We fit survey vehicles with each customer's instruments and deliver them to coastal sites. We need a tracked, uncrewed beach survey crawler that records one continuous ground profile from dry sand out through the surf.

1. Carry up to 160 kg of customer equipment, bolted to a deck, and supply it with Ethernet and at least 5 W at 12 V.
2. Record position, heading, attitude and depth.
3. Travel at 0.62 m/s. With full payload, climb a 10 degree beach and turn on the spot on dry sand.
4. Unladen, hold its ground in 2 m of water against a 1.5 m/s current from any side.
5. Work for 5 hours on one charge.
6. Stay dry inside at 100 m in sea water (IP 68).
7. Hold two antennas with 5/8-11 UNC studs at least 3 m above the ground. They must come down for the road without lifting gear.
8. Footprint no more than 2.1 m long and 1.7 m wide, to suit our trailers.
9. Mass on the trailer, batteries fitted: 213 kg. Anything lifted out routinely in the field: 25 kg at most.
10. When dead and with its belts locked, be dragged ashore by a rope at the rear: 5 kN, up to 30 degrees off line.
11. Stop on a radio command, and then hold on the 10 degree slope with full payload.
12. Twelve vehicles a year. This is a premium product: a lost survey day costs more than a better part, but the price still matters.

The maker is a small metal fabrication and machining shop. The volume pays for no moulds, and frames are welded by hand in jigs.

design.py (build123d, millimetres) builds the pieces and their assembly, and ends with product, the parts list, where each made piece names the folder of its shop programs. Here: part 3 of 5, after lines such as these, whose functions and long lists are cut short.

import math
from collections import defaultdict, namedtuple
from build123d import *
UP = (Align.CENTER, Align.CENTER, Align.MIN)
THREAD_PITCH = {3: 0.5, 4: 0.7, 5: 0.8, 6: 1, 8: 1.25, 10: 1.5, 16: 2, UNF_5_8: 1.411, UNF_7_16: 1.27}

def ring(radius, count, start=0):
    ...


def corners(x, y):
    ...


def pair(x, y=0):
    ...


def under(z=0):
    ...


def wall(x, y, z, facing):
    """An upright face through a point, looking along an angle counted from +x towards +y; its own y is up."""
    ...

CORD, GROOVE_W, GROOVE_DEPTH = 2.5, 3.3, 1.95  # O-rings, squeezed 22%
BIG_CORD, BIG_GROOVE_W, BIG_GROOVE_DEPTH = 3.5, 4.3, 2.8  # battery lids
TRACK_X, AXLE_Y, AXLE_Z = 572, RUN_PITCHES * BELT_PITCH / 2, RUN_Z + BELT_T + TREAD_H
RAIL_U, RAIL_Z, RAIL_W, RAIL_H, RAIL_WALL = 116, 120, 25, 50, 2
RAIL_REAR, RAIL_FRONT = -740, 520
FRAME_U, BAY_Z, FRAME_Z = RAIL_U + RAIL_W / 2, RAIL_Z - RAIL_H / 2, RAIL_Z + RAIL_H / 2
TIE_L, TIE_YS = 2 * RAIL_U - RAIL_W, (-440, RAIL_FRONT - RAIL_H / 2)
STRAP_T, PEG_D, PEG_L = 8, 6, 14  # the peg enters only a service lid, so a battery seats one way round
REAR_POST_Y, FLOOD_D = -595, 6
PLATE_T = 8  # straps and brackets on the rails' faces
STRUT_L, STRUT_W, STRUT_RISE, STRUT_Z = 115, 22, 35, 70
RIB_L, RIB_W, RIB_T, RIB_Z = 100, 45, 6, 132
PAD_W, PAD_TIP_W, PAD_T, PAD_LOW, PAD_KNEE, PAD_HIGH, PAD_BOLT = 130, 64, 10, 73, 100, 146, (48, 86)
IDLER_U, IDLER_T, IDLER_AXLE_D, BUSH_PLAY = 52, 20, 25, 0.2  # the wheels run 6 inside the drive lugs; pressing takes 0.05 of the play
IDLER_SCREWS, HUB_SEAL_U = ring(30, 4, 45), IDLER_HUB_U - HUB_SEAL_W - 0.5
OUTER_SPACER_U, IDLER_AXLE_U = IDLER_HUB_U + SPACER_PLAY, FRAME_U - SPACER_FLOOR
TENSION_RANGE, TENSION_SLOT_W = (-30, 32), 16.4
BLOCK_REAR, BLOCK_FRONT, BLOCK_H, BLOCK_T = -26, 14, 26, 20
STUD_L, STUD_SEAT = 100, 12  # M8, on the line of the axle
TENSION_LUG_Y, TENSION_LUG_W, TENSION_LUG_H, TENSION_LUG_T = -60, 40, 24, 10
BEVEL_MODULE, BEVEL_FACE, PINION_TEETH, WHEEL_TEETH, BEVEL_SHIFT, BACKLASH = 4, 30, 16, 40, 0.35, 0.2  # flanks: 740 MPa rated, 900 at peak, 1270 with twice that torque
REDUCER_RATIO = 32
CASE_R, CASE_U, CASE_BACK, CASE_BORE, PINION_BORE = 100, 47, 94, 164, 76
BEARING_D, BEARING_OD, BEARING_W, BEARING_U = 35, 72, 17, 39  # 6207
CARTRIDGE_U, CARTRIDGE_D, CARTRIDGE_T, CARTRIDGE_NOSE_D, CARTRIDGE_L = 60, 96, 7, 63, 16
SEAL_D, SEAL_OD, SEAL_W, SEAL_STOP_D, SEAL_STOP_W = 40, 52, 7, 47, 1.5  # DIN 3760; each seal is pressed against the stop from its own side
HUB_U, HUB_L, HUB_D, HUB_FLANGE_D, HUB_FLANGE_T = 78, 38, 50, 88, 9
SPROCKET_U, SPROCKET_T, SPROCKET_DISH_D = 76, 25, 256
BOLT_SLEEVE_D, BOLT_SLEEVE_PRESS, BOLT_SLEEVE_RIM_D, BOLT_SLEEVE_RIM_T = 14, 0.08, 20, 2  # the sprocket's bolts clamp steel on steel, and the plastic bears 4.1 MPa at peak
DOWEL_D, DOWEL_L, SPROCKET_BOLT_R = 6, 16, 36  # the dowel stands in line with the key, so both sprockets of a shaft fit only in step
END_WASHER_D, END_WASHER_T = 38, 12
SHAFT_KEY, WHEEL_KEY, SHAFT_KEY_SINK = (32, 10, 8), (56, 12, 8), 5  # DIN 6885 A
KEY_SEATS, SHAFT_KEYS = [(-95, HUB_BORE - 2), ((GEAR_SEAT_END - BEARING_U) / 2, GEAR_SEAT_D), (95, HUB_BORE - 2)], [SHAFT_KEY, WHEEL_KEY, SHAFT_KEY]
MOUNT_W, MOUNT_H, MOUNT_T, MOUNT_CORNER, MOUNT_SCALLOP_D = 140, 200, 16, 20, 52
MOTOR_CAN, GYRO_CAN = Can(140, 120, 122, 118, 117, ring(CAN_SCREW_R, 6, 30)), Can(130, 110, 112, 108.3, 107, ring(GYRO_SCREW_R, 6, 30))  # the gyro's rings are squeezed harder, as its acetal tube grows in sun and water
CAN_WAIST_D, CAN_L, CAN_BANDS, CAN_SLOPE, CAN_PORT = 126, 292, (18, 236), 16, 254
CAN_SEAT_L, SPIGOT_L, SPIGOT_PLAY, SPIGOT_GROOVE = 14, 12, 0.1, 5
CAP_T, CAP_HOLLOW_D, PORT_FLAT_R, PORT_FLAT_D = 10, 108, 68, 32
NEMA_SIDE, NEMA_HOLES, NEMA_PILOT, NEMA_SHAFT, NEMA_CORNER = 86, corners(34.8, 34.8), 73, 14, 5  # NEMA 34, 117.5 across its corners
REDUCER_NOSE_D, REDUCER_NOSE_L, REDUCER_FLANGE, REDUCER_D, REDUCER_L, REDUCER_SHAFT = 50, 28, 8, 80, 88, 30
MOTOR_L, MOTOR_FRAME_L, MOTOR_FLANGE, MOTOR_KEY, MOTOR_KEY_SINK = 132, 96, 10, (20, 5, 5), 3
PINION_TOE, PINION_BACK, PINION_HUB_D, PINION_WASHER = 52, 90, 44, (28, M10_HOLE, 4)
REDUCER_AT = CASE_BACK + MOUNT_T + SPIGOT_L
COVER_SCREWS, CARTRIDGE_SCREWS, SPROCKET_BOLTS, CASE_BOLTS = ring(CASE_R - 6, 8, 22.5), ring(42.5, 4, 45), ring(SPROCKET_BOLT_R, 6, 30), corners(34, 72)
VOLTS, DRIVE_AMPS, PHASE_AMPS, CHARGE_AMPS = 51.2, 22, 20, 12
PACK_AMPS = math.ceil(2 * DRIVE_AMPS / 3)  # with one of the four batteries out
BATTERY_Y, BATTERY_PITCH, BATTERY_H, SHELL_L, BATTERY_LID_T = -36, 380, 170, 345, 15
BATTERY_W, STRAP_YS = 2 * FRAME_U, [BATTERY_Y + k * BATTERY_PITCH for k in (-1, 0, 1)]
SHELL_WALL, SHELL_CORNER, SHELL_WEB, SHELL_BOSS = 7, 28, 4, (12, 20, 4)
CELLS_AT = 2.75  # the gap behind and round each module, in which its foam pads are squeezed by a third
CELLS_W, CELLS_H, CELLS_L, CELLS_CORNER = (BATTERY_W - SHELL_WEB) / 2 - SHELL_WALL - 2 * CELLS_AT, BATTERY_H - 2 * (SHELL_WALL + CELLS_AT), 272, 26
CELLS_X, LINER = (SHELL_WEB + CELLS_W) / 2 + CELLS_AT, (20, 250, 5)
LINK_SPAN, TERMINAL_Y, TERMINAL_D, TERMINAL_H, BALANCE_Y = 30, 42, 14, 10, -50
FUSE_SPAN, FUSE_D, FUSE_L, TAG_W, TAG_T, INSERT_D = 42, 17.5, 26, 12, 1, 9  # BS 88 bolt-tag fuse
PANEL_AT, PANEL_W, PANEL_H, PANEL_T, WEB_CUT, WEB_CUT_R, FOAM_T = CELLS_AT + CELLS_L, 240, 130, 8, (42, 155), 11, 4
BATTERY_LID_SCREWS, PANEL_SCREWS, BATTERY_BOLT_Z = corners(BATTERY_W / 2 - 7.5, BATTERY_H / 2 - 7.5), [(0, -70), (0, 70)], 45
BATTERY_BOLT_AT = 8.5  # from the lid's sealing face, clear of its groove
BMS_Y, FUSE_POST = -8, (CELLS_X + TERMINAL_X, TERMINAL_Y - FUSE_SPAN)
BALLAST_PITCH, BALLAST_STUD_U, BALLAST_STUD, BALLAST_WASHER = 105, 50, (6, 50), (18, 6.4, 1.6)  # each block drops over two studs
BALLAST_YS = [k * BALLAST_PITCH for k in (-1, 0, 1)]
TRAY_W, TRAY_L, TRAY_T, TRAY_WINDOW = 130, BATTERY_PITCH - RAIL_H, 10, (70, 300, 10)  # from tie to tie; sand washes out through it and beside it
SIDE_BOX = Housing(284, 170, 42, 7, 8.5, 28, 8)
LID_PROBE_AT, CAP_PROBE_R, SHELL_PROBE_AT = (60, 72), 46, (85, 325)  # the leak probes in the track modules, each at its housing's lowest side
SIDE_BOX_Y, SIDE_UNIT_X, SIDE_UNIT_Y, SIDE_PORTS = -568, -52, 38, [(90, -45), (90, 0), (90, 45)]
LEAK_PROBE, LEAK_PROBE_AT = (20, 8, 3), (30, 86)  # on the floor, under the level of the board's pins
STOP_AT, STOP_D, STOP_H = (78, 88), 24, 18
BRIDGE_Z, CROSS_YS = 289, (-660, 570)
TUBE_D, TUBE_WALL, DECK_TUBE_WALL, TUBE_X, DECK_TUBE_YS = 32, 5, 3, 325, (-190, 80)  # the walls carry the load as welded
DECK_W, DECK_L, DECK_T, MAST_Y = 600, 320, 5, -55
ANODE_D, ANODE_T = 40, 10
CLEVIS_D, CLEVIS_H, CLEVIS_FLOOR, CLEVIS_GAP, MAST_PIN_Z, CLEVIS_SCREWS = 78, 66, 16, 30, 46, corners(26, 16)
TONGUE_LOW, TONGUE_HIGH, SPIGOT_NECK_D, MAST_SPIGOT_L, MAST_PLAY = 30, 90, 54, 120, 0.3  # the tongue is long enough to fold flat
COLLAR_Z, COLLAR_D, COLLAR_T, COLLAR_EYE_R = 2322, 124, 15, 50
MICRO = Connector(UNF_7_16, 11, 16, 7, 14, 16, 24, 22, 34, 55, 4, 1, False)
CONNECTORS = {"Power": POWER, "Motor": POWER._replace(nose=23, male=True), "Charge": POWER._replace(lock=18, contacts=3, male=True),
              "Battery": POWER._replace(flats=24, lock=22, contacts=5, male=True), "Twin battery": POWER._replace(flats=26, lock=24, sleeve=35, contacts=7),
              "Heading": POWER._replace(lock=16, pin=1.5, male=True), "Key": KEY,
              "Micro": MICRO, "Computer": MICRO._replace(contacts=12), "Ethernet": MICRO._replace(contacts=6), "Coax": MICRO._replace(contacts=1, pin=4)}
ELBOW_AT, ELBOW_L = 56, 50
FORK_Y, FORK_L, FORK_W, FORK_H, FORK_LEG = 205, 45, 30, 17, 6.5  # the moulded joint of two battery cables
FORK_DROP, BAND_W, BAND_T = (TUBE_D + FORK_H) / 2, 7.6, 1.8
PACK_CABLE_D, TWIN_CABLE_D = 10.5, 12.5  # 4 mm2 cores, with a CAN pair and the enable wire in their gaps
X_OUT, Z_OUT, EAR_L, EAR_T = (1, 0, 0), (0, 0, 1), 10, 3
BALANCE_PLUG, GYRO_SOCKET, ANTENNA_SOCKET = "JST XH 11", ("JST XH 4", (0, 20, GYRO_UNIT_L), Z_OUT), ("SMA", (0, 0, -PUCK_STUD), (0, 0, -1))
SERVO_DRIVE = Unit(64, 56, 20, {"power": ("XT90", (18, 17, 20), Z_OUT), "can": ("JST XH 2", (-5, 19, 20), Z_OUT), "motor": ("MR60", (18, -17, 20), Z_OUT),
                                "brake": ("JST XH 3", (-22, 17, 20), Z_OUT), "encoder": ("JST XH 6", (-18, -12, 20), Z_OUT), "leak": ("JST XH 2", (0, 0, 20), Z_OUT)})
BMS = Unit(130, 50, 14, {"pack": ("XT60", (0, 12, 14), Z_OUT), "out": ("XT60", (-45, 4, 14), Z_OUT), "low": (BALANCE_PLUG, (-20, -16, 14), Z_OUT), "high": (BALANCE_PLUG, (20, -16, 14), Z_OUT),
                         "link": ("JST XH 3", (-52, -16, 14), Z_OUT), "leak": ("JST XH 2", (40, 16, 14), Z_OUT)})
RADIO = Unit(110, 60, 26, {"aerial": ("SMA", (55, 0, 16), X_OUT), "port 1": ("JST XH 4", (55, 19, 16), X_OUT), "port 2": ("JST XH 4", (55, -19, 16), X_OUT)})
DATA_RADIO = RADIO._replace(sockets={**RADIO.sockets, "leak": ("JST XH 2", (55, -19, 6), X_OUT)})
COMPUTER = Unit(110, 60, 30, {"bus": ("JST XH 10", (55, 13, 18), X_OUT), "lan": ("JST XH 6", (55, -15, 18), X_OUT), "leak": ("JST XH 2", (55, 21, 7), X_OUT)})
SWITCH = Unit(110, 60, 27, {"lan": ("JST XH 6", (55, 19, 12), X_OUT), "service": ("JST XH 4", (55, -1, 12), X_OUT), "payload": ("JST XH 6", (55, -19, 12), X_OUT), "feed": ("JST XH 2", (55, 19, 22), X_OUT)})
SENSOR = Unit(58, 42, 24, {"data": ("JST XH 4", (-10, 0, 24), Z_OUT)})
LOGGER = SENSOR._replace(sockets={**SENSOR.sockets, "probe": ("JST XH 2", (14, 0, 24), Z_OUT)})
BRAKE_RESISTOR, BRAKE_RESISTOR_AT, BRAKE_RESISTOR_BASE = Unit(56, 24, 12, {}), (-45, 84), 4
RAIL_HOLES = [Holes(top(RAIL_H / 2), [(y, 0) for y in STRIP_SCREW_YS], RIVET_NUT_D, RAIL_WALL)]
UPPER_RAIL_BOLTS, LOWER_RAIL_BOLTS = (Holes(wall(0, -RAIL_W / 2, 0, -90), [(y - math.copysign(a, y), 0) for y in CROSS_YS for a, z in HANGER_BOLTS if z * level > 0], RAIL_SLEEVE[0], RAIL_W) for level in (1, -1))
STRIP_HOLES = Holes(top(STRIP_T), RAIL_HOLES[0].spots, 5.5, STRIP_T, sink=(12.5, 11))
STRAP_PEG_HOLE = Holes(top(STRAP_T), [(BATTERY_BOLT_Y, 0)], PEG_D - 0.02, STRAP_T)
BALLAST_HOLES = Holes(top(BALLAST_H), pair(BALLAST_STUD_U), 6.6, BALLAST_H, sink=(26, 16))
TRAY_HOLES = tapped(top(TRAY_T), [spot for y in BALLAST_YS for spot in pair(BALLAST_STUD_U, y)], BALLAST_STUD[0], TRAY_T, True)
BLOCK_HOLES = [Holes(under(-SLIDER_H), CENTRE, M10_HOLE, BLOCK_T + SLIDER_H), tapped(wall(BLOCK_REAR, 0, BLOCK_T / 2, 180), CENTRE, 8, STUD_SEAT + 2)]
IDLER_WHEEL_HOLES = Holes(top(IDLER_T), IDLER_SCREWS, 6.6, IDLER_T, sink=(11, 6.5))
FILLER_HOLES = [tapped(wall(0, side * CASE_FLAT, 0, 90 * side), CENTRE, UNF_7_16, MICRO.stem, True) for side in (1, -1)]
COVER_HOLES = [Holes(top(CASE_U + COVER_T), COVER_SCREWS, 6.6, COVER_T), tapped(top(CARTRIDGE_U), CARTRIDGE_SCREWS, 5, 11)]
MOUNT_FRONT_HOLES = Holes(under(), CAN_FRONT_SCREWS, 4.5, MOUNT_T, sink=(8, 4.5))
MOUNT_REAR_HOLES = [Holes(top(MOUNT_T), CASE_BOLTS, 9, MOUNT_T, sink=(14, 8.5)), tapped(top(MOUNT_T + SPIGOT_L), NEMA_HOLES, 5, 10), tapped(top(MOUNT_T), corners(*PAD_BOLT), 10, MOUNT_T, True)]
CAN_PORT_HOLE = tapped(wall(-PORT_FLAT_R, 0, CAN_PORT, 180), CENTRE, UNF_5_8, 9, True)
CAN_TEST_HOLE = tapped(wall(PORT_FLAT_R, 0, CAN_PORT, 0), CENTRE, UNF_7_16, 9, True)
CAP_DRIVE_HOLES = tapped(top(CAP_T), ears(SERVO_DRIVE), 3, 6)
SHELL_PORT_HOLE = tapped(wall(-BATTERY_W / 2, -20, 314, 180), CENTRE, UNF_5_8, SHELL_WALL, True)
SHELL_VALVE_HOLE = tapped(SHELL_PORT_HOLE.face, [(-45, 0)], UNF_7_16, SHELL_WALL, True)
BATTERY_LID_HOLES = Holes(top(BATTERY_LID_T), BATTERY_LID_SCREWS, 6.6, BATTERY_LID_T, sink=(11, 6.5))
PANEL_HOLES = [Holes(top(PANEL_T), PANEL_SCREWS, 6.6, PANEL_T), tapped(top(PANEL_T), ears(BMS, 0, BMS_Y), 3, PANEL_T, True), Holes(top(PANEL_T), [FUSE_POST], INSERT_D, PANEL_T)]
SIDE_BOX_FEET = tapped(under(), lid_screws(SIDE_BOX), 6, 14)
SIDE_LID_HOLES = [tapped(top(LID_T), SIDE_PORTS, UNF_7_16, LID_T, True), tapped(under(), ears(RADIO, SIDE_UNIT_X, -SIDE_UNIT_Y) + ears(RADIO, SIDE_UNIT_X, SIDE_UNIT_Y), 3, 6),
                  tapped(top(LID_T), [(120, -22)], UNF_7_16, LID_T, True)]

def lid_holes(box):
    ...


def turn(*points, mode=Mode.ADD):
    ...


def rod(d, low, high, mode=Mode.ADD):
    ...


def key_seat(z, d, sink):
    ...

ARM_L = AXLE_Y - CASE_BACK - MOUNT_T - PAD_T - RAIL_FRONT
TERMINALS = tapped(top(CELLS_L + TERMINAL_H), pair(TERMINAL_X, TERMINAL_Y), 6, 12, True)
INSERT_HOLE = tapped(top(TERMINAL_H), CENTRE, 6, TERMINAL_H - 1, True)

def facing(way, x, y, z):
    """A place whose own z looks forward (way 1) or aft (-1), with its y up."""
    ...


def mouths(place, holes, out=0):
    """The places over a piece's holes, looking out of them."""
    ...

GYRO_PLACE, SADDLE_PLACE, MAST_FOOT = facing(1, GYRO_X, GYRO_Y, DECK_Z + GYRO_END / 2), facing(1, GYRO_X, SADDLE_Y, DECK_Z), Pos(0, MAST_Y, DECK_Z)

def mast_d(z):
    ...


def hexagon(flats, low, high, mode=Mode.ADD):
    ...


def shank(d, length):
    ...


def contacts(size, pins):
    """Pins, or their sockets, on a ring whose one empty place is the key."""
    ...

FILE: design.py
def make_plug(kind, tail="straight"):
    """A moulded plug in its fluted locking sleeve, which alone turns; its tail is "straight", an "elbow" or "blind"."""
    size = CONNECTORS[kind]
    with BuildPart() as plug:
        turn((size.lock, size.hex_h + 1), (size.sleeve, size.hex_h + 1, 1), (size.sleeve, size.sleeve_end, 3), (0, size.sleeve_end), (0, size.nose), (size.lock, size.nose))
        with PolarLocations(size.sleeve / 2 + 1, 10, 18):
            Cylinder(2, size.sleeve_end, align=UP, mode=Mode.SUBTRACT)
        contacts(size, not size.male)
        if tail == "straight":
            turn((0, size.sleeve_end), (size.lock + 2, size.sleeve_end), (size.lock, size.length - 12), (size.lock - 1, size.length), (0, size.length))
        elif tail == "elbow":
            rod(size.lock + 4, size.sleeve_end, ELBOW_AT + 12)
            with Locations(Plane.XZ * Pos(0, ELBOW_AT)):
                Cone(size.lock / 2, 7, ELBOW_L, align=UP)
        else:
            turn((0, size.sleeve_end), (size.lock, size.sleeve_end), (size.lock, size.sleeve_end + 10, 2), (0, size.sleeve_end + 10))
    return plug.part


def make_cable_fork():
    with BuildPart() as fork:
        with BuildSketch():
            SlotOverall(FORK_W, FORK_H)
        extrude(amount=FORK_L)
    return fork.part


def make_fork_band():
    """Round a length tube and the fork under it."""
    centre = Vector((FORK_W - FORK_H) / 2, -FORK_DROP)
    lean = math.acos((TUBE_D - FORK_H) / 2 / centre.length) + math.atan2(centre.Y, centre.X)
    out = Vector(math.cos(lean), math.sin(lean))
    with BuildPart() as band:
        with BuildSketch():
            for extra, mode in ((BAND_T, Mode.ADD), (0, Mode.SUBTRACT)):
                large, small = TUBE_D / 2 + extra, FORK_H / 2 + extra
                with BuildLine():
                    RadiusArc((0, large), out * large, large)
                    Line(out * large, centre + out * small)
                    RadiusArc(centre + out * small, centre - (0, small), small)
                    Line(centre - (0, small), (0, centre.Y - small))
                    mirror(about=Plane.YZ)
                make_face(mode=mode)
        extrude(amount=BAND_W / 2, both=True)
    return band.part


def make_port_plug(head=5):
    with BuildPart() as plug:
        shank(MICRO.thread, MICRO.stem)
        hexagon(MICRO.flats, 0, head)
    return plug.part


def make_stop_button():
    with BuildPart() as button:
        add(make_port_plug())
        turn((0, 5), (10, 5), (10, STOP_H / 2), (STOP_D, STOP_H / 2, 1), (STOP_D, STOP_H, 3), (0, STOP_H))
    return button.part


def make_leak_probe():
    with BuildPart() as probe:
        Box(*LEAK_PROBE, align=UP)
    return probe.part


# ======== Where each copy stands, and the order in which it gets there
PLACES, BODIES, JOINS, ORDER, SCREW_SIZES = defaultdict(list), defaultdict(list, chassis=[]), [], [], {}
JOINTS, COUPLES, STOPS, DRIVES, WHEELS, CORDS, HARNESSES = [], [], [], [], [], [], []
SIDES = {"right": 1, "left": -1}
FLIP = Rot(180, 0, 0)


def point(place, *spot):
    return [round(v, 3) for v in (place * Pos(*spot)).position]


def heading(place, *way):
    return [round(v, 5) for v in (place * Pos(*way)).position - place.position]


def place_of(copy):
    piece, _, number = copy.rpartition("-")
    return PLACES[piece][int(number) - 1]


def across(side, u=0, y=0, z=0):
    """A place in a track module whose own z looks outward (side 1) or inward (-1), with its x forward."""
    return Plane((side * u, y, z), x_dir=(0, 1, 0), z_dir=(side, 0, 0)).location


class Bench:
    """A sub-assembly. A copy comes in along its own z, unless a way in the vehicle's frame is given; lift: it is first lowered so far."""

    def __init__(self, name):
        self.name, self.steps = name, []

    def put(self, piece, *places, way=None, travel=80, lift=0, body=None, join=(), along_with=False):
        copies = []
        for place in places:
            PLACES[piece].append(place)
            copies.append(copy := f"{piece}-{len(PLACES[piece])}")
            if body:
                BODIES[body].append(copy)
            JOINS.extend([copy, other, join[0]] for other in join[1:])
            move = {"in_place": way} if isinstance(way, str) else {"from": list(way or heading(place, 0, 0, 1)), "travel": travel}
            if lift:
                move = {"path": [[v * travel for v in move["from"]], [0, 0, lift]]}
            if along_with or len(copies) > 1 and move.items() <= self.steps[-1].items():
                self.steps[-1]["put"].append(copy)
            else:
                self.steps.append({"put": [copy], **(move if self.steps else {})})
        return copies if len(copies) > 1 else copies[0]

    def screw(self, d, length, places, **how):
        SCREW_SIZES[name := f"Screw M{d}x{length}"] = f"ISO4762 M{d}x{length}"
        return self.put(name, *places, travel=length + 12, **how)

    def seal(self, piece, face, depth=GROOVE_DEPTH):
        return self.put(piece, face * Pos(0, 0, -depth / 2), travel=20)

    def spigot_seal(self, piece, shoulder):
        self.put(piece, shoulder * Pos(0, 0, SPIGOT_GROOVE), way="opened")  # a closed ring, stretched over the spigot

    def bulkhead(self, kind, place, holes, index=0):
        return self.put(f"{kind} bulkhead", mouths(place, holes)[index], travel=30)

    def vent(self, place, *tables):
        self.put("Vent plug", *[mouth for holes in tables for mouth in mouths(place, holes)], travel=20)

    def sleeves(self, piece, tube, holes):
        self.put(piece, *mouths(place_of(tube), holes, -holes.depth), travel=holes.depth + 10, join=("weld", tube))

    def take(self, other, way, travel, approach=None):
        """approach: where it comes from before its last straight move."""
        ORDER.append({"group": other.name, "steps": other.steps})
        move = {"path": [[v * travel for v in way], list(approach)]} if approach else {"from": list(way), "travel": travel}
        self.steps.append({"put": ["@" + other.name], **(move if self.steps else {})})


# ======== Wiring
RETURN, LOGIC, ENABLE = ("GND", "black"), ("+12V", "red"), ("ENABLE", "violet")
BUS = [("+12V_SENSORS", "red"), RETURN, ("RS485A", "white"), ("RS485B", "green")]
CAN = [("CANH", "yellow"), ("CANL", "blue")]
RADIO_BUS = [("+12V_RADIO", "red"), RETURN, ("RADIOA", "grey"), ("RADIOB", "violet")]
COMPUTER_BUS = [LOGIC, *BUS[1:], *CAN, ("BEAT", "orange"), ("FAULT", "brown"), *RADIO_BUS[2:]]
PAYLOAD_FEED = [("+12V_PAYLOAD", "pink"), RETURN]
PACK_LINK = [*CAN, ENABLE]
ETHERNET = [("TX+", "orange"), ("TX-", "white"), ("RX+", "green"), ("RX-", "grey")]


def battery_rail(name):
    side, where = name.upper().split()[:2]
    return [(f"IN{side[0]}{where[0]}", "red"), RETURN]


def end(copy, by, at, out, row=X_OUT, **more):
    place = place_of(copy)
    return {"on": copy, "by": by, "at": point(place, *at), "out": heading(place, *out), "row": heading(place, *row), **more}


def unit_end(copy, unit, name):
    kind, at, out = unit.sockets[name]
    return end(copy, kind, at, out, X_OUT if out[2] else (0, 1, 0), keyed="a coloured sleeve, and the length of its lead")


def kind_of(bulkhead):
    return bulkhead.partition(" bulkhead")[0]


def pigtail(bulkhead, count):
    """The leads that a bulkhead connector comes with."""
    size = CONNECTORS.get(kind_of(bulkhead), MICRO)
    pins = {str(k + 1): point(place_of(bulkhead), x, y, -size.stem) for k, (x, y) in enumerate(ring(size.thread / (4 if count > 6 else 6) * (count > 1), count))}
    return end(bulkhead, "lead", (0, 0, -size.stem), (0, 0, -1), pins=pins)


def wires(nets, a, b, first=1, size="AWG24 PTFE", amps=0.5):
    return [[net, f"{a}.{first + k}", f"{b}.{k + 1}", f"{size} {colour}", amps] for k, (net, colour) in enumerate(nets)]


def xt_wires(nets, a, xt, size, amps):
    """Plus and minus to an XT plug, whose pin 1 is the minus."""
    return [[net, f"{a}.{k + 1}", f"{xt}.{2 - k}", f"{size} {colour}", amps] for k, (net, colour) in enumerate(nets)]


def run(place, *via, cover=None):
    via = [point(place, *v) if isinstance(v, tuple) else v for v in via]
    return {"via": via, "cover": cover} if cover else via


def dressed(*via):
    return {"via": list(via), "dressed": True}  # coiled by hand; the ties that keep the turns aren't listed


def harness(name, after, ends, *runs, **rest):
    if any("bulkhead" in e.get("on", "") for e in ends.values()):  # the housings go on once the leads are through the wall
        ends = {key: e if e.get("by") == "lead" else {**e, "fitted_in_place": True} for key, e in ends.items()}
    HARNESSES.append({"name": name.capitalize(), **({"after": after} if after else {}), "ends": ends, "runs": list(runs), **rest})


def wire_probe(name, after, probe, socket_end, place, *via):
    harness(f"{name} leak probe", after, {"probe": end(probe, "lead", (0, 0, LEAK_PROBE[2]), Z_OUT, pitch=1.4), "input": socket_end},
            run(place, "probe", *via, "input", cover="twisted"), wires=wires([("LEAK", "white"), RETURN], "probe", "input", amps=0.01))


def wire_motor_unit(name, line, inlet, driver, stator, probe):
    def lead(x, y, pitch):
        return {"on": stator, "by": "lead", "at": point(line, x, y, REDUCER_AT + REDUCER_L + MOTOR_L), "out": heading(line, *Z_OUT), "row": heading(line, *X_OUT), "pitch": pitch}

    harness(f"{name} drive supply", inlet, {"in": pigtail(inlet, 4), "power": unit_end(driver, SERVO_DRIVE, "power"), "can": unit_end(driver, SERVO_DRIVE, "can")},
            run(line, "in", 90, (-25, -4, 358), (4, -12, 350), "power"), run(line, "in", 105, (-34, -14, 368), (-24, -34, 370), (-8, -26, 366), "can", cover="twisted"),
            wires=xt_wires([(f"V{name.upper()}", "red"), RETURN], "in", "power", "AWG10 PTFE", DRIVE_AMPS) + wires(CAN, "in", "can", 3))
    harness(f"{name} motor phases", inlet, {"motor": lead(-16, -26, 2.6), "drive": unit_end(driver, SERVO_DRIVE, "motor")},
            run(line, "motor", 145, (0, -38, 358), (28, -34, 356), (43, -8, 353), (34, 14, 352), "drive"), wires=wires([("U", "brown"), ("V", "grey"), ("W", "blue")], "motor", "drive", size="AWG12 PTFE", amps=PHASE_AMPS))
    harness(f"{name} brake", inlet, {"motor": lead(-30, 8, 1.4), "drive": unit_end(driver, SERVO_DRIVE, "brake")},
            run(line, "motor", 100, (-42, -6, 350), (-42, -26, 352), (-28, -24, 358), "drive", cover="twisted"), wires=wires([("BRAKE+", "red"), ("BRAKE-", "black")], "motor", "drive", amps=0.3))
    harness(f"{name} encoder", inlet, {"motor": lead(8, 32, 1.2), "drive": unit_end(driver, SERVO_DRIVE, "encoder")},
            run(line, "motor", 120, (-8, 42, 354), (-32, 30, 354), (-34, 14, 354), (-20, 12, 364), "drive", cover="twisted"),
            wires=wires([("+5V", "red"), ("0V", "black"), ("CLOCK+", "white"), ("CLOCK-", "green"), ("DATA+", "yellow"), ("DATA-", "blue")], "motor", "drive", amps=0.1))
    wire_probe(f"{name} drive", probe, probe, unit_end(driver, SERVO_DRIVE, "leak"), place_of(driver), 80, (0, SIDES[name] * 32, 36))


def wire_battery(name, shell, cells, poles, manager, outlet, probe):
    def lug(screw):
        return end(screw, "ring M6", (0, 0, -TAG_T), (0, -1, 0), Z_OUT, after=screw)

    heavy = "AWG12 silicone"
    harness(f"{name} poles", poles[0], {"minus": lug(poles[0]), "plus": lug(poles[-1]), "bms": {**unit_end(manager, BMS, "pack"), "after": outlet}},
            run(shell, "minus", 149, (-102, 14, 300), (-62, 18, 326), (-14, 7, 330), "bms"), run(shell, "plus", 149, (100, -26, 302), (66, -8, 324), (14, 4, 330), "bms"),
            wires=[["PACK-", "minus.1", "bms.1", f"{heavy} black", PACK_AMPS], ["PACK+", "plus.1", "bms.2", f"{heavy} red", PACK_AMPS]])
    harness(f"{name} outlet", outlet, {"bms": unit_end(manager, BMS, "out"), "link": unit_end(manager, BMS, "link"), "out": pigtail(outlet, 5)},
            run(shell, "bms", 90, (-58, -10, 328), (-90, -18, 318), "out"), run(shell, "link", 90, (-64, -32, 322), (-92, -28, 316), "out", cover="twisted"),
            wires=xt_wires(battery_rail(name), "out", "bms", "AWG12 PTFE", PACK_AMPS) + wires(PACK_LINK, "out", "link", 3, amps=0.05))
    wire_probe(name, outlet, probe, unit_end(manager, BMS, "leak"), shell, 115)
    for cell, socket_name, side, first, numbers in zip(cells, ("low", "high"), (-1, 1), (1, 2), (range(9), range(9, 17))):  # the link between the modules is tapped once
        taps = [(f"CELL{k}", "white" if k else "black") for k in numbers] + [("NTC+", "blue"), ("NTC-", "blue")]
        harness(f"{name} {socket_name} taps", outlet, {"cells": end(cell, BALANCE_PLUG, (0, BALANCE_Y, CELLS_L), Z_OUT, keyed="a coloured sleeve"), "bms": unit_end(manager, BMS, socket_name)},
                run(shell, "cells", 100, (side * 58, -48, 306), (side * 36, -34, 322), "bms"),
                wires=[[net, f"cells.{pin}", f"bms.{pin}", f"AWG24 PTFE {colour}", 0.2] for pin, (net, colour) in enumerate(taps, first)])


def wire_receiver(lid, receiver, radio, ports, probe):
    wire_probe("receiver", probe, probe, unit_end(radio, DATA_RADIO, "leak"), lid, 138, (58, -45, 10), (48, 5, 7))
    harness("receiver bus", probe, {"in": pigtail(ports[1], 4), "receiver": unit_end(receiver, RADIO, "port 1"), "radio": unit_end(radio, RADIO, "port 2")},
            *[run(lid, "in", 105, (78, side * 3, 18), (40, side * 16, 16), unit, cover="twisted") for unit, side in (("receiver", -1), ("radio", 1))], wires=wires(RADIO_BUS, "in", "receiver") + wires(RADIO_BUS, "in", "radio"))
    harness("corrections", probe, {"radio": unit_end(radio, RADIO, "port 1"), "receiver": unit_end(receiver, RADIO, "port 2")},
            run(lid, "radio", 148, (18, 52, 26), (18, 0, 28), (18, -52, 26), "receiver", cover="twisted"), wires=wires([("TXD>RXD", "white"), ("RXD>TXD", "green"), ("PPS", "yellow"), ("GND", "black")], "radio", "receiver", amps=0.1))
    for name, unit, port, side in (("satellite", receiver, ports[2], -1), ("radio", radio, ports[0], 1)):
        harness(f"{name} pigtail", probe, {"unit": unit_end(unit, RADIO, "aerial"), "out": pigtail(port, 1)}, run(lid, "unit", 100, (45, side * 40, 24), (74, side * 44, 27), "out"),
                cables=[{"kind": "RG316 coax", "d": 2.5, "from": "unit", "to": "out", "amps": 0.1}])

def wire_computer(lid, hub, computer, ports, probe):
    wire_probe("computer", probe, probe, unit_end(computer, COMPUTER, "leak"), lid, 70)
    harness("computer bus", probe, {"in": pigtail(ports[0], 12), "unit": unit_end(computer, COMPUTER, "bus"), "feed": unit_end(hub, SWITCH, "feed")},
            run(lid, "in", 100, (76, 47, 20), "unit", cover="twisted"), run(lid, "in", 135, (78, 25, 25), (48, -12, 26), "feed", cover="twisted"),
            wires=wires(COMPUTER_BUS, "in", "unit") + wires(PAYLOAD_FEED, "in", "feed", len(COMPUTER_BUS) + 1))
    harness("hub link", probe, {"computer": unit_end(computer, COMPUTER, "lan"), "hub": unit_end(hub, SWITCH, "lan")}, run(lid, "computer", 80, (32, 2, 15), "hub", cover="twisted"),
            wires=wires([LOGIC, RETURN] + ETHERNET, "computer", "hub", amps=0.1))
    for name, port, y, nets in (("service", ports[1], -8, ETHERNET), ("payload", ports[2], -48, ETHERNET + PAYLOAD_FEED)):
        harness(f"{name} port", probe, {"out": pigtail(port, len(nets)), "hub": unit_end(hub, SWITCH, name)}, run(lid, "out", 110, (76, y, 18), "hub", cover="twisted"), wires=wires(nets, "out", "hub", amps=0.1))


def wire_sensor(name, outlet, probe, sensor):
    harness(f"{name} lead", outlet, {"out": pigtail(outlet, 4), "unit": unit_end(sensor, SENSOR, "data")}, run(Pos(), "out", 110, "unit", cover="twisted"), wires=wires(BUS, "out", "unit", amps=0.1))
    if name == "Depth":
        harness("pressure sensor", outlet, {"probe": pigtail(probe, 2), "unit": unit_end(sensor, LOGGER, "probe")}, run(Pos(), "probe", 90, "unit", cover="twisted"),
                wires=wires([("LOOP+", "red"), ("LOOP-", "black")], "probe", "unit", amps=0.02))


def wire_gyro(gyro, outlet):
    harness("gyro lead", "Gyro tube-1", {"out": pigtail(outlet, 4), "unit": end(gyro, *GYRO_SOCKET)}, run(place_of(gyro), "out", 140, (0, -10, 195), (0, -25, 167), (0, 30, 166), "tape", 88, "unit", cover="twisted"),
            holds={"tape": {"by": "tape", "on": "Gyro tube-1", "at": point(place_of(gyro), 0, GYRO_CAN.bore / 2 - 1.5, 142), "along": [0, 1, 0]}}, wires=wires(BUS, "out", "unit"))


def wire_junction(board, ports, probe, button, resistor):
    def header(ref):
        return {"board": board, "ref": ref, "keyed": "the length of its lead"}

    def packs(side):
        return battery_rail(f"{side} rear") + battery_rail(f"{side} front"), "AWG12 PTFE", PACK_AMPS

    def feed(net):
        return [(net, "red"), RETURN], "AWG10 PTFE", DRIVE_AMPS

    terminals = {"left battery": ("TB1", 50, *packs("left")), "right battery": ("TB2", 50, *packs("right")), "left drive": ("TB3", 45, *feed("VLEFT")), "right drive": ("TB4", 36, *feed("VRIGHT")),
                 "charge": ("TB5", 36, [("VCHARGE", "red"), RETURN, ("PILOT", "orange")], "AWG14 PTFE", CHARGE_AMPS)}
    headers = {"computer": ("J1", COMPUTER_BUS + PAYLOAD_FEED, 58), "receiver": ("J2", RADIO_BUS, 66), "gyro": ("J3", BUS, 55), "heading": ("J4", BUS, 52), "depth": ("J5", BUS, 55),
               "left drive": ("J6", CAN, 48), "right drive": ("J7", CAN, 48), "enable": ("J8", [ENABLE, RETURN], 60), "left battery": ("J9", PACK_LINK, 55), "right battery": ("J12", PACK_LINK, 55)}
    for name, port in ports.items():
        ends, runs, leads = {}, [], []
        if name in terminals:
            ref, length, nets, size, amps = terminals[name]
            ends["terminal"] = {"board": board, "ref": ref}
            runs.append(["port", length, "terminal"])
            leads += wires(nets, "port", "terminal", size=size, amps=amps)
        if name in headers:
            ref, nets, length = headers[name]
            ends["header"] = header(ref)
            runs.append(run(Pos(), "port", length, "header", cover="twisted"))
            leads += wires(nets, "port", "header", len(leads) + 1)
        harness(f"junction, {name}", ports["charge"], {"port": pigtail(port, len(leads)), **ends}, *runs, wires=leads)
    wire_probe("junction", ports["charge"], probe, header("J10"), Pos(), 70)
    harness("braking resistor", ports["charge"], {"resistor": end(resistor, "lead", (0, 0, BRAKE_RESISTOR.height), Z_OUT, (0, 1, 0), pitch=5), "terminal": {"board": board, "ref": "TB6"}},
            ["resistor", 50, "terminal"], wires=wires([("DUMP", "white"), ("FDUMP", "red")], "resistor", "terminal", size="AWG14 PTFE", amps=12))
    harness("stop button", ports["charge"], {"button": pigtail(button, 2), "header": {"board": board, "ref": "J11"}},
            run(Pos(), "button", 120, "header", cover="twisted"), wires=wires([LOGIC, ("COILS", "violet")], "button", "header", size="AWG22 PTFE", amps=0.6))


def wire_vehicle(plugs, ports, sensors, tracks, tubes, forks, antennas):
    def moulded(port):
        if kind_of(port) == "Battery":
            return end(plugs[port], "mould", (0, -ELBOW_L, ELBOW_AT), (0, -1, 0))
        return end(plugs[port], "mould", (0, 0, CONNECTORS[kind_of(port)].length), Z_OUT, (0, 1, 0))

    def cable(kind, nets, amps, a="unit", b="junction", loaded=2, **more):
        return {"kind": kind, "from": a, "to": b, "cores": [[net, str(k + 1), str(k + 1), colour, amps if k < loaded else 0.05] for k, (net, colour) in enumerate(nets)], **more}

    def battery_cable(rails, d, a, b):
        link = [(net, f"{colour} 0.25 mm2") for net, colour in PACK_LINK]
        return [cable(f"{len(rails + link)}x4 cable, twisted pairs", rails + link, PACK_AMPS, a, b, len(rails), d=d)]

    def tie(k, y, d, angle):
        """On a length tube, at an angle from its top toward the right."""
        return {"tie": tubes[k], "at": point(Pos(k * TUBE_X, y, BRIDGE_Z) * Rot(0, angle, 0), 0, 0, (TUBE_D + d) / 2), "along": [0, 1, 0]}

    for (name, side), housing, port, nets in zip(SIDES.items(), ("receiver", "computer"), (1, 0), (RADIO_BUS, COMPUTER_BUS + PAYLOAD_FEED)):
        track = tracks[name]
        harness(f"{name} drive cable", None, {"junction": moulded(ports[f"{name} drive"]), "unit": moulded(track["drive"])},
                ["junction", 358, [side * 230, 478, 332], [side * 270, 456, 280], [side * 302, 422, 220], [side * 365, 399, 194], "unit"],
                cables=[cable("4x6 cable, twisted pairs", [(f"V{name.upper()}", "red"), RETURN, *CAN], DRIVE_AMPS)])  # its CAN pair is thinner and screened
        rear, front = track["batteries"]
        rails, fork = {pack: battery_rail(f"{name} {pack}") for pack in ("rear", "front")}, forks[name]
        legs = {pack: end(fork, "mould", (x, 0, 0), (0, 0, -1)) for pack, x in (("rear", side * FORK_LEG), ("front", -side * FORK_LEG))}
        harness(f"{name} rear battery cable", None, {"unit": moulded(rear), "fork": legs["rear"]}, ["unit", 200 + 10 * side, "t1", 187, "t2", 187, "fork"],
                holds={"t1": tie(side, -165, PACK_CABLE_D, 180), "t2": tie(side, 20, PACK_CABLE_D, 180)}, cables=battery_cable(rails["rear"], PACK_CABLE_D, "unit", "fork"))
        harness(f"{name} front battery cable", None, {"unit": moulded(front), "fork": legs["front"]}, ["unit", 185 + 10 * side, "fork"], cables=battery_cable(rails["front"], PACK_CABLE_D, "unit", "fork"))
        harness(f"{name} battery cable", None, {"fork": end(fork, "mould", (0, 0, FORK_L), Z_OUT), "junction": moulded(ports[f"{name} battery"])},
                ["fork", 405, [side * 280, 296, 252], [side * 205, 250, 282], [side * 125, 190, 325], [side * 72, 212, 343], "junction"],
                cables=battery_cable(rails["rear"] + rails["front"], TWIN_CABLE_D, "fork", "junction"))
        harness(f"{housing} cable", None, {"junction": moulded(ports[housing]), "unit": moulded(track["housing"][port])},
                ["unit", 392, [side * 430, -478, 190], [side * 360, -440, 245], "t1", 292, "t2", 292, "t3", 295, [side * 325, 340, 325], [side * 250, 378, 343], "junction"],
                holds={f"t{k + 1}": tie(side, y, 8.5, side * 90) for k, y in enumerate((-330, -40, 250))}, cables=[cable(f"{len(nets)}x0.25 screened cable", nets, 0.5)])
    spare, lashings = [], {"t1": tie(0, 170, 10.5, 0)}  # the yellow cable's spare length, in turns round the mast foot
    for k, (z, radius) in enumerate([(114, 48), (99, 53), (84, 57), (59, 58), (46, 58), (33, 68), (20, 78), (7, 0)]):
        piece, front = ("Mast spigot-1", SPIGOT_NECK_D / 2 + 5.5) if z > CLEVIS_H else ("Mast clevis-1", CLEVIS_D / 2 + 5.5)
        lashings[f"c{k}"] = {"by": "tape", "on": piece, "at": point(MAST_FOOT * Rot(0, 0, 27), 0, front, z), "along": heading(Rot(0, 0, 27), *X_OUT)}
        spare += [f"c{k}", round(2 * math.pi * radius), *coil(MAST_FOOT * Rot(0, 0, 27) * Pos(0, front - radius, z), radius, -13, -1, 90)[1:-1]] if radius else [f"c{k}"]
    for name, via, kind, more, holds in [
            ("gyro", [260, [-175, 205, 380], [-110, 212, 384], [-48, 226, 366]], "4x0.25 screened cable", {}, {}),
            ("depth", [295, [16, 72, 422], [25, 170, 370]], "4x0.25 screened cable", {}, {}),
            ("heading", [245, [-20, -142, 384], [-68, -105, 408], [-62, -52, 424], *spare, 205, [18, 30, 317], [8, 105, 317], "t1", 115], "yellow 4x0.5 cable, twisted pairs", {"d": 9}, lashings)]:
        harness(f"{name} cable", None, {"junction": moulded(ports[name]), "unit": moulded(sensors[name])}, ["unit", *via, "junction"], holds=holds, cables=[cable(kind, BUS, 0.5, **more)])

    holds = {f"m{k}": {"tie": "Mast-1", "at": point(Pos(0, MAST_Y, z) * Rot(0, 0, angle), mast_d(z) / 2 + (5 if k else 11), 0, 0), "along": [0, 0, 1]}
             for k, (z, angle) in enumerate([(600, 0), (920, -40), (1240, -80), (1560, -100), (1880, -60), (2180, -10), (2500, 0), (2830, 0), (3160, 0)])}
    radio, _, receiver = tracks["right"]["housing"]
    harness("antenna cables", None, {"radio": moulded(radio), "receiver": moulded(receiver), **{name: end(antenna, *ANTENNA_SOCKET, keyed="a coloured sleeve") for name, antenna in zip(("rtk", "uhf"), antennas)}},
            ["radio", 420, [380, -476, 240], [310, -420, 258], "t1"], ["receiver", 455, [400, -478, 160], [315, -430, 225], "t1"],
            {"via": ["t1", 740, [272, -200, 250], [257, -110, 232], [256, -59, 300], [256, -59, 400], [226, -59, 466], [150, -59, 480], [88, -58, 484], [44, -56, 530], "m0"], "cover": "conduit 16", "dressed": True},
            ["m0", 323, "m1", 323, "m2", 323, "m3", 323, "m4", 304, "m5", 345, [COLLAR_D / 2 + 10, MAST_Y, COLLAR_Z], "m6", 332, "m7", 332, "m8"],
            dressed("m8", 1040, *coil(facing(-1, 90, -70, 3262), 66, 45, -1.75, 180), [15, -135, 3202], [-34, -146, 3245], "rtk"),
            dressed("m8", 1050, [26, -32, 3260], *coil(facing(-1, 80, -28, 3330), 54, -10, -0.5, 180), *coil(facing(-1, 74, -14, 3266), 64, -35, -1.25), [10, 33, 3206], [-34, 37, 3245], "uhf"),
            holds={"t1": tie(1, -320, 22, -90), **holds}, cables=[{"kind": "RG58 coax", "d": 5, "from": a, "to": b, "amps": 0.1} for a, b in (("receiver", "rtk"), ("radio", "uhf"))])


# ======== Sub-assemblies
def track_frame(name, side, module):
    """TIG welded in a jig."""
    bench, rails, ties = Bench(f"{name} frame"), {}, {}

    def rail(u, level, **how):
        piece = "Outer rail" if u > 0 else "Upper inner rail" if level > 0 else "Lower inner rail"
        rails[u, level] = bench.put(piece, Plane((side * (TRACK_X + u * RAIL_U), 0, AXLE_Z + level * RAIL_Z), x_dir=(0, 1, 0), z_dir=(0, 0, level)).location, **how)

    def tie(level, *others):
        ys = TIE_YS if level > 0 else [*STRAP_YS, TIE_YS[1]]  # the lower ones are the runners on which the batteries slide in
        ties[level] = bench.put("Frame tie", *[Pos(side * TRACK_X, y, AXLE_Z + level * RAIL_Z) for y in ys], join=("weld", *others))

    rail(-1, -1)
    tie(-1, rails[-1, -1])
    rail(1, -1, way=(side, 0, 0), join=("weld", *ties[-1]))
    trays = [bench.put("Ballast tray", Pos(side * TRACK_X, y + BATTERY_PITCH / 2, AXLE_Z - FRAME_Z), join=("weld", *ties[-1][k:k + 2])) for k, y in enumerate(STRAP_YS[:-1])]
    for u, ys in ((1, [TIE_YS[1]]), (-1, [TIE_YS[1], REAR_POST_Y])):
        posts = [bench.put("Frame post", module * Plane((u * RAIL_U, y, 0), x_dir=(0, 0, 1), z_dir=(0, 1, 0)).location, way=(0, 0, 1), join=("weld", rails[u, -1])) for y in ys]
        rail(u, 1, join=("weld", *posts))
    tie(1, rails[-1, 1], rails[1, 1])
    bench.sleeves("Rail sleeve", rails[-1, 1], UPPER_RAIL_BOLTS)
    bench.sleeves("Rail sleeve", rails[-1, -1], LOWER_RAIL_BOLTS)
    for level in (-1, 1):
        tier = Pos(side * TRACK_X, RAIL_FRONT, AXLE_Z) * Rot(0, 90 - 90 * level, 0)
        arm = bench.put("Drive arm", tier * Pos(0, ARM_L / 2, RAIL_Z) * Rot(0, 0, 90), way=(0, 1, 0), join=("weld", ties[level][-1]))
        bench.put("Arm rib", *[tier * Pos(0, 0, RIB_Z) * Rot(0, a, 0) * Pos(RAIL_H / 2, 0, -RIB_T / 2) for a in (0, 180)], way=(0, 1, 0), join=("weld", arm, ties[level][-1]))
        bench.put("Drive pad", tier * facing(1, 0, ARM_L, 0), join=("weld", arm))
    straps = bench.put("Battery strap", *[module * across(-1, FRAME_U, y) for y in STRAP_YS], join=("weld", rails[-1, -1], rails[-1, 1]))
    bench.put("Housing strap", module * across(1, FRAME_U, SIDE_BOX_Y + SIDE_BOX.length / 2 - SIDE_BOX.inset), join=("weld", rails[1, -1], rails[1, 1]))
    brackets = {}
    for u in (1, -1):
        brackets[u] = bench.put("Idler bracket", module * across(u, FRAME_U, -AXLE_Y), join=("weld", rails[u, -1], rails[u, 1]))
        bench.put("Tension lug", tension_line(side, u), way=(side * u, 0, 0), join=("weld", brackets[u]))
    bench.put("Idler strut", wall(side * (TRACK_X - FRAME_U + PLATE_T / 2) - PLATE_T / 2, REAR_POST_Y - RAIL_H / 2, AXLE_Z + STRUT_Z, 0).location, way=(side, 0, 0), travel=40, join=("weld", posts[-1], brackets[-1]))
    for copy in rails.values():  # set after welding and anodising
        bench.put("Rivet nut", *mouths(place_of(copy), RAIL_HOLES[0]), travel=20, join=("stake", copy))
    for strap in straps[:2]:
        bench.put("Battery peg", *mouths(place_of(strap), STRAP_PEG_HOLE), travel=20, join=("press", strap))
    return bench, brackets, trays


def tension_line(side, u):
    return Plane((side * (TRACK_X + u * (FRAME_U + PLATE_T + BLOCK_T / 2)), TENSION_LUG_Y - AXLE_Y, AXLE_Z), x_dir=(side * u, 0, 0), z_dir=(0, -1, 0)).location


def motor_unit(name, axle):
    bench, rear = Bench(f"{name} motor unit"), Bench(f"{name} can cap")
    line = axle * facing(-1, 0, 0, 0)
    plate, reducer, can = (line * Pos(0, 0, s) for s in (CASE_BACK, REDUCER_AT, CASE_BACK + MOUNT_T))
    motor, cap, pinion = reducer * Pos(0, 0, REDUCER_L) * Rot(0, 0, 45), can * Pos(0, 0, CAN_L + CAP_T) * FLIP, line * Rot(0, 0, 180 / PINION_TEETH)
    bench.put("Reducer plate", plate)
    bench.put("Reducer case", reducer)
    carrier = bench.put("Reducer carrier", pinion * Pos(0, 0, REDUCER_AT), body=f"{name} pinion", along_with=True)
    sun = bench.put("Reducer sun", reducer * Rot(0, 0, 45), body=f"{name} rotor", along_with=True)
    bench.put("Reducer screw", *[reducer * Pos(x, y, REDUCER_FLANGE) for x, y in NEMA_HOLES], travel=28)  # high-tensile, dry in the can: their grip holds the reducer against its torque
    stator = bench.put("Motor stator", motor)
    rotor = bench.put("Motor rotor", motor, body=f"{name} rotor", along_with=True)
    bench.screw(5, 20, [motor * Pos(x, y, MOTOR_FLANGE) for x, y in NEMA_HOLES])
    bench.spigot_seal("Can O-ring", can)
    bench.put("Motor can", can, travel=CAN_L)
    bench.screw(4, 20, mouths(plate, MOUNT_FRONT_HOLES))
    bench.vent(can, CAN_TEST_HOLE)
    inlet = bench.bulkhead("Motor", can, CAN_PORT_HOLE)
    lid = rear.put("Can cap", cap)
    rear.spigot_seal("Can O-ring", cap * Pos(0, 0, CAP_T))
    driver = rear.put("Servo drive", cap * CAP_DRIVE_HOLES.face.location)
    rear.screw(3, 8, mouths(cap, CAP_DRIVE_HOLES, EAR_T))
    probe = rear.put("Leak probe", cap * Pos(0, SIDES[name] * CAP_PROBE_R, CAP_T), join=("glue", lid))
    bench.take(rear, (0, -1, 0), 60)
    bench.screw(4, 20, [cap * FLIP * Pos(x, y) for x, y in MOTOR_CAN.screws])
    gear = bench.put("Bevel pinion", pinion, way=(0, 1, 0), body=f"{name} pinion")
    toe = pinion * under(PINION_TOE).location
    bench.put("Pinion washer", toe, travel=20, body=f"{name} pinion")
    bench.screw(10, 25, [toe * Pos(0, 0, PINION_WASHER[2])], body=f"{name} pinion")
    bench.seal("Pinion O-ring", plate * FLIP)
    COUPLES.append({"follows": f"{name} rotor", "drive": f"{name} pinion", "ratio": REDUCER_RATIO, "between": [sun, carrier], "unit": True})
    wire_motor_unit(name, line, inlet, driver, stator, probe)
    return bench, gear, [stator, rotor], inlet


def drive_unit(name, side, axle):
    bench, shaft, body = Bench(f"{name} drive"), Bench(f"{name} drive shaft"), f"{name} sprockets"
    spindle = shaft.put("Drive shaft", axle * across(1), body=body)
    shaft.put("Wheel key", axle * across(1) * key_seat(*KEY_SEATS[1], SHAFT_KEY_SINK).location, body=body)
    wheel = shaft.put("Bevel wheel", axle * across(-1), travel=150, body=body, join=("press", spindle))
    for u in (1, -1):
        shaft.put("Bearing inner ring", axle * across(u, BEARING_U), body=body, join=("press", spindle))
        shaft.put("Bearing outer ring", axle * across(u, BEARING_U), along_with=True)
        shaft.put("Wear sleeve", axle * across(u, BEARING_U + BEARING_W), body=body, join=("glue", spindle))  # the retaining compound also seals its bore
    bench.put("Gear case", axle * across(1))  # half filled with grease, which isn't listed
    for u in (1, -1):
        cover = axle * across(u)
        if u < 0:
            bench.take(shaft, (-side, 0, 0), 200)
        bench.seal("Case O-ring", axle * across(u, CASE_U))
        bench.put("Bearing cover", cover, travel=90)
        bench.screw(6, 20, mouths(cover, COVER_HOLES[0]))
    for u in (1, -1):
        seals, seat = Bench(f"{name} {'outer' if u > 0 else 'inner'} seals"), axle * across(u, CARTRIDGE_U)
        cartridge = seals.put("Seal cartridge", seat)
        seals.put("Lip seal", seat, way=(-side * u, 0, 0), join=("press", cartridge))
        seals.put("Mud seal", seat * Pos(0, 0, SEAL_W + SEAL_STOP_W), join=("press", cartridge))
        seals.seal("Small O-ring", seat * FLIP)
        bench.take(seals, (side * u, 0, 0), 70)
        bench.screw(5, 16, [seat * Pos(x, y, CARTRIDGE_T) for x, y in CARTRIDGE_SCREWS])
    bench.vent(axle * across(1), *FILLER_HOLES)
    unit, pinion, motor, inlet = motor_unit(name, axle)
    bench.take(unit, (0, -1, 0), 70)
    bench.screw(8, 20, mouths(axle * facing(-1, 0, -CASE_BACK, 0), MOUNT_REAR_HOLES[0]))
    for joint, moves, axis in ((f"{name} track", body, [-1, 0, 0]), (f"{name} pinion", f"{name} pinion", [0, -side, 0]), (f"{name} rotor", f"{name} rotor", [0, -side, 0])):
        JOINTS.append({"name": joint, "type": "hinge", "on": "chassis", "moves": moves, "at": point(axle, 0, 0, 0), "axis": axis})
    COUPLES.insert(0, {"follows": f"{name} pinion", "drive": f"{name} track", "ratio": -WHEEL_TEETH / PINION_TEETH, "between": [pinion, wheel]})
    DRIVES.append({"joint": f"{name} track", "by": motor, "rated": 235, "peak": 350, "speed": 225, "brake": True})  # 3.2 N m x 80 x 0.92 at 3000 rpm: 0.62 m/s
    return bench, inlet


def battery(name, side, module, y):
    bench, shell = Bench(name), module * facing(-1, 0, y + SHELL_L / 2, 0)
    case = bench.put("Battery shell", shell)

    def close(way):
        lid, place = Bench(f"{name} {'blind' if way > 0 else 'service'} lid"), facing(way, side * TRACK_X, y + way * SHELL_L / 2, AXLE_Z)
        plate = lid.put("Battery blind lid" if way > 0 else "Battery service lid", place)
        lid.seal("Battery O-ring", place * FLIP, BIG_GROOVE_DEPTH)
        if way > 0:
            lid.put("Cell pad", *[shell * Pos(*spot) for spot in pair(CELLS_X)], join=("glue", plate))
        bench.take(lid, (0, way, 0), 30)
        bench.screw(6, 20, mouths(place, BATTERY_LID_HOLES))

    close(1)
    cells = []
    for where, spot in zip(("low", "high"), pair(CELLS_X)):
        padded, place = Bench(f"{name} {where} cells"), shell * Pos(*spot, CELLS_AT)
        cells.append(padded.put("Cell module", place))
        flanks = [wall(x * CELLS_W / 2, y * CELLS_H / 2, CELLS_L / 2, 90 * k).location for k, (x, y) in enumerate(ring(1, 4))]
        padded.put("Cell liner", *[place * flank for flank in flanks], travel=20, join=("glue", cells[-1]))
        bench.take(padded, (0, -1, 0), SHELL_L)
    panel = shell * Pos(0, 0, PANEL_AT)
    fitted = Bench(f"{name} panel")
    plate = fitted.put("Battery panel", panel)
    fitted.put("Fuse post", panel * Pos(*FUSE_POST), join=("press", plate))
    bench.take(fitted, (0, -1, 0), 80)
    bench.screw(6, 20, mouths(panel, PANEL_HOLES[0]))
    bench.put("Cell link", panel * Pos(0, TERMINAL_Y, TERMINAL_H))
    bench.put("Pack fuse", panel * Pos(FUSE_POST[0], TERMINAL_Y - FUSE_SPAN / 2, TERMINAL_H) * Rot(0, 0, 90))  # on the plus pole, outside the tapped string
    poles = bench.screw(6, 10, [place for copy in cells for place in mouths(place_of(copy), TERMINALS, TAG_T)] + mouths(panel * Pos(*FUSE_POST), INSERT_HOLE, TAG_T))
    manager = bench.put("Battery manager", panel * Pos(0, BMS_Y, PANEL_T))
    bench.screw(3, 10, mouths(panel, PANEL_HOLES[1], EAR_T))
    bench.put("Relief valve", *mouths(shell, SHELL_VALVE_HOLE), travel=20)
    floor = wall(SHELL_PROBE_AT[0], side * (SHELL_WALL - BATTERY_H / 2), SHELL_PROBE_AT[1], 90 * side)
    probe = bench.put("Leak probe", shell * floor.location, way=(0, -1, 0), join=("glue", case))
    outlet = bench.bulkhead("Battery", shell, SHELL_PORT_HOLE)
    close(-1)
    wire_battery(name, shell, cells, poles, manager, outlet, probe)
    return bench, outlet


def side_housing(side, module, name, units, kinds):
    bench, cover = Bench(f"{name} housing"), Bench(f"{name} lid")
    tub_place = module * across(-1, -FRAME_U, SIDE_BOX_Y)
    lid = tub_place * Pos(0, 0, SIDE_BOX.depth)
    plate = cover.put("Side housing lid", lid)
    fitted = [cover.put(piece, lid * FLIP * Pos(SIDE_UNIT_X, y)) for piece, y in zip(units, (-SIDE_UNIT_Y, SIDE_UNIT_Y))]
    cover.screw(3, 8, mouths(lid, SIDE_LID_HOLES[1], EAR_T))
    cover.vent(lid, SIDE_LID_HOLES[2])
    ports = [cover.bulkhead(kind, lid, SIDE_LID_HOLES[0], k) for k, kind in enumerate(kinds)]
    probe = cover.put("Leak probe", lid * FLIP * Pos(LID_PROBE_AT[0], -side * LID_PROBE_AT[1]), join=("glue", plate))
    bench.put("Side housing", tub_place)
    bench.seal("Side housing O-ring", lid)
    bench.take(cover, heading(lid, 0, 0, 1), 50)
    bench.screw(4, 16, mouths(lid, lid_holes(SIDE_BOX)))
    (wire_receiver if name == "receiver" else wire_computer)(lid * FLIP, *fitted, ports, probe)
    return bench, ports

def idler(name, side, module, bench, brackets):
    group, slide, axis = Bench(f"{name} idler"), f"{name} tension", module * Pos(0, -AXLE_Y)
    axle = group.put("Idler axle", axis * across(1), body=slide)
    drum, body = Bench(f"{name} idler wheels"), f"{name} idler"
    hub = drum.put("Idler hub", axis * across(1), body=body)
    for u in (-1, 1):
        drum.put("Idler bush", axis * across(u, HUB_SEAL_U), body=body, join=("press", hub))
        drum.put("Hub seal", axis * across(u, HUB_SEAL_U), body=body, join=("press", hub))
        wheel = drum.put("Idler wheel", axis * across(u, IDLER_U), body=body)
        drum.screw(6, 30, mouths(place_of(wheel), IDLER_WHEEL_HOLES), body=body)
    group.take(drum, (side, 0, 0), 220)
    group.put("Outer spacer", *[axis * across(u, OUTER_SPACER_U) for u in (1, -1)], body=slide, join=("press", axle))
    bench.take(group, (0, -1, 0), 300)
    adjusters, screws = {}, []
    for u, where in ((1, "outer"), (-1, "inner")):
        line, adjuster, seat = tension_line(side, u), f"{name} {where} adjuster", axis * across(u, FRAME_U + PLATE_T)
        block = bench.put("Tension block", seat, body=slide)
        bench.put("Axle bolt", seat * Pos(0, 0, BLOCK_T), body=slide)
        bench.put("Tension screw", *mouths(seat, BLOCK_HOLES[1], STUD_L - STUD_SEAT), travel=STUD_L, body=slide)
        bench.put("Locknut M8", line * Pos(0, 0, TENSION_LUG_T), travel=60, body=adjuster)
        adjusters[adjuster] = TENSION_RANGE[1] * 360 / THREAD_PITCH[8]
        screws.append({"name": adjuster, "type": "screw", "pitch": THREAD_PITCH[8], "on": slide, "moves": adjuster, "at": point(line, 0, 0, 0), "axis": [0, -1, 0], "range": [0, adjusters[adjuster]]})
    JOINTS.append({"name": slide, "type": "slide", "on": "chassis", "moves": slide, "at": point(axis, 0, 0, 0), "axis": [0, 1, 0], "range": list(TENSION_RANGE), "after": adjusters, "holds_by": [block, brackets[-1]]})
    JOINTS.extend(screws)
    JOINTS.append({"name": body, "type": "hinge", "on": slide, "moves": body, "at": point(axis, 0, 0, 0), "axis": [-1, 0, 0]})
    STOPS.extend({"joint": slide, "at": end, "between": [block, brackets[-1]]} for end in TENSION_RANGE)
    return wheel


def anode(bench, place):
    bench.put("Anode", place)
    bench.screw(6, 16, [place * Pos(0, 0, ANODE_T)])


def ballast(bench, tray):
    """With the belt on, the blocks go in and out through the battery's bay."""
    bench.put("Ballast stud", *mouths(place_of(tray), TRAY_HOLES, BALLAST_STUD[1] - TRAY_T), travel=20)  # set flush with the tray's underside, in thread lock
    blocks = [bench.put("Ballast block", place_of(tray) * Pos(0, y, TRAY_T), travel=2 * FRAME_Z) for y in BALLAST_YS]
    seats = [seat for block in blocks for seat in mouths(place_of(block), BALLAST_HOLES)]
    bench.put("Ballast washer", *seats, travel=20)
    bench.put("Locknut M6", *[seat * Pos(0, 0, BALLAST_WASHER[2]) for seat in seats], travel=20)


def track_module(name, side):
    """The left module takes the right one's units, turned over about its length."""
    bench, module = Bench(f"{name} module"), Pos(side * TRACK_X, 0, AXLE_Z) * Rot(0, 90 - 90 * side, 0)
    axle, body = module * Pos(0, AXLE_Y), f"{name} sprockets"
    frame, brackets, trays = track_frame(name, side, module)
    bench.take(frame, (0, 0, 1), 0)
    housing, ports = side_housing(side, module, *(("receiver", ["Satellite receiver", "Data radio"], ["Coax", "Micro", "Coax"]) if side > 0 else
                                                  ("computer", ["Ethernet switch", "Navigation computer"], ["Computer", "Ethernet", "Ethernet"])))
    bench.take(housing, (0, 1, 0), 320, approach=(side * 200, 0, 0))  # through the rear battery's bay, so belt and idler can stay on
    bench.screw(6, 20, mouths(module * across(-1, -FRAME_U, SIDE_BOX_Y), SIDE_BOX_FEET, PLATE_T))
    drive, inlet = drive_unit(name, side, axle)
    bench.take(drive, (0, 1, 0), 320)
    bench.screw(10, 25, mouths(axle * facing(-1, 0, -CASE_BACK, 0), MOUNT_REAR_HOLES[2], PAD_T))
    sprockets = []
    for u, seat in ((1, KEY_SEATS[2]), (-1, KEY_SEATS[0])):
        bench.put("Shaft key", axle * across(1) * key_seat(*seat, SHAFT_KEY_SINK).location, body=body)
        hub, wheel = (Bench(f"{name} {'outer' if u > 0 else 'inner'} {what}") for what in ("hub", "sprocket"))
        flange = hub.put("Sprocket hub", axle * across(u, HUB_U), body=body)
        hub.put("Sprocket dowel", axle * across(u, HUB_U + DOWEL_L, SPROCKET_BOLT_R), travel=40, body=body, join=("press", flange))
        bench.take(hub, (side * u, 0, 0), 80)
        bench.put("End washer", axle * across(u, HUB_U + HUB_L), body=body)
        bench.screw(10, 30, [axle * across(u, HUB_U + HUB_L + END_WASHER_T)], body=body)
        seats = [axle * across(u, SPROCKET_U + SPROCKET_T) * Pos(x, y) for x, y in SPROCKET_BOLTS]
        sprockets.append(wheel.put("Sprocket", axle * across(u, SPROCKET_U), body=body))
        wheel.put("Sprocket sleeve", *[place * FLIP for place in seats], way=(side * u, 0, 0), travel=30, body=body, join=("press", sprockets[-1]))
        bench.take(wheel, (side * u, 0, 0), 80)
        bench.put("Sprocket bolt", *[place * Pos(0, 0, BOLT_SLEEVE_RIM_T) for place in seats], body=body)
    for tray in trays:
        ballast(bench, tray)
    outlets = []
    for where, way in (("rear", -1), ("front", 1)):
        y = BATTERY_Y + way * BATTERY_PITCH / 2
        pack, outlet = battery(f"{name} {where} battery", side, module, y)
        outlets.append(outlet)
        bench.take(pack, (side, 0, 0), 320)
        bench.screw(6, 20, [module * across(-1, FRAME_U + STRAP_T, y + a, z) for a, z in corners(SHELL_L / 2 + BATTERY_BOLT_AT, BATTERY_BOLT_Z)])
    anode(bench, module * across(-1, FRAME_U + STRAP_T, BATTERY_Y))
    wheel = idler(name, side, module, bench, brackets)
    for u, level in corners(RAIL_U, 1):
        strip = module * Plane((u, 0, level * FRAME_Z), x_dir=(0, 1, 0), z_dir=(0, 0, level)).location
        bench.put("Slide strip", strip)
        bench.put("Strip screw", *mouths(strip, STRIP_HOLES), travel=32)
    belt = bench.put("Track belt", Pos(side * TRACK_X, 0, AXLE_Z), way="wound")  # endless; it is worked on from the side with the idler fully forward
    bench.put("Track belt clips", Pos(side * TRACK_X, 0, AXLE_Z), along_with=True)
    COUPLES.append({"follows": f"{name} idler", "drive": f"{name} track", "between": [wheel, sprockets[0]], "belt": belt})
    WHEELS.append([f"{name} track", sprockets[0]])  # the sprocket rolls on the belt, which runs round with it and lies on the ground
    return bench, {"drive": inlet, "batteries": outlets, "housing": ports}
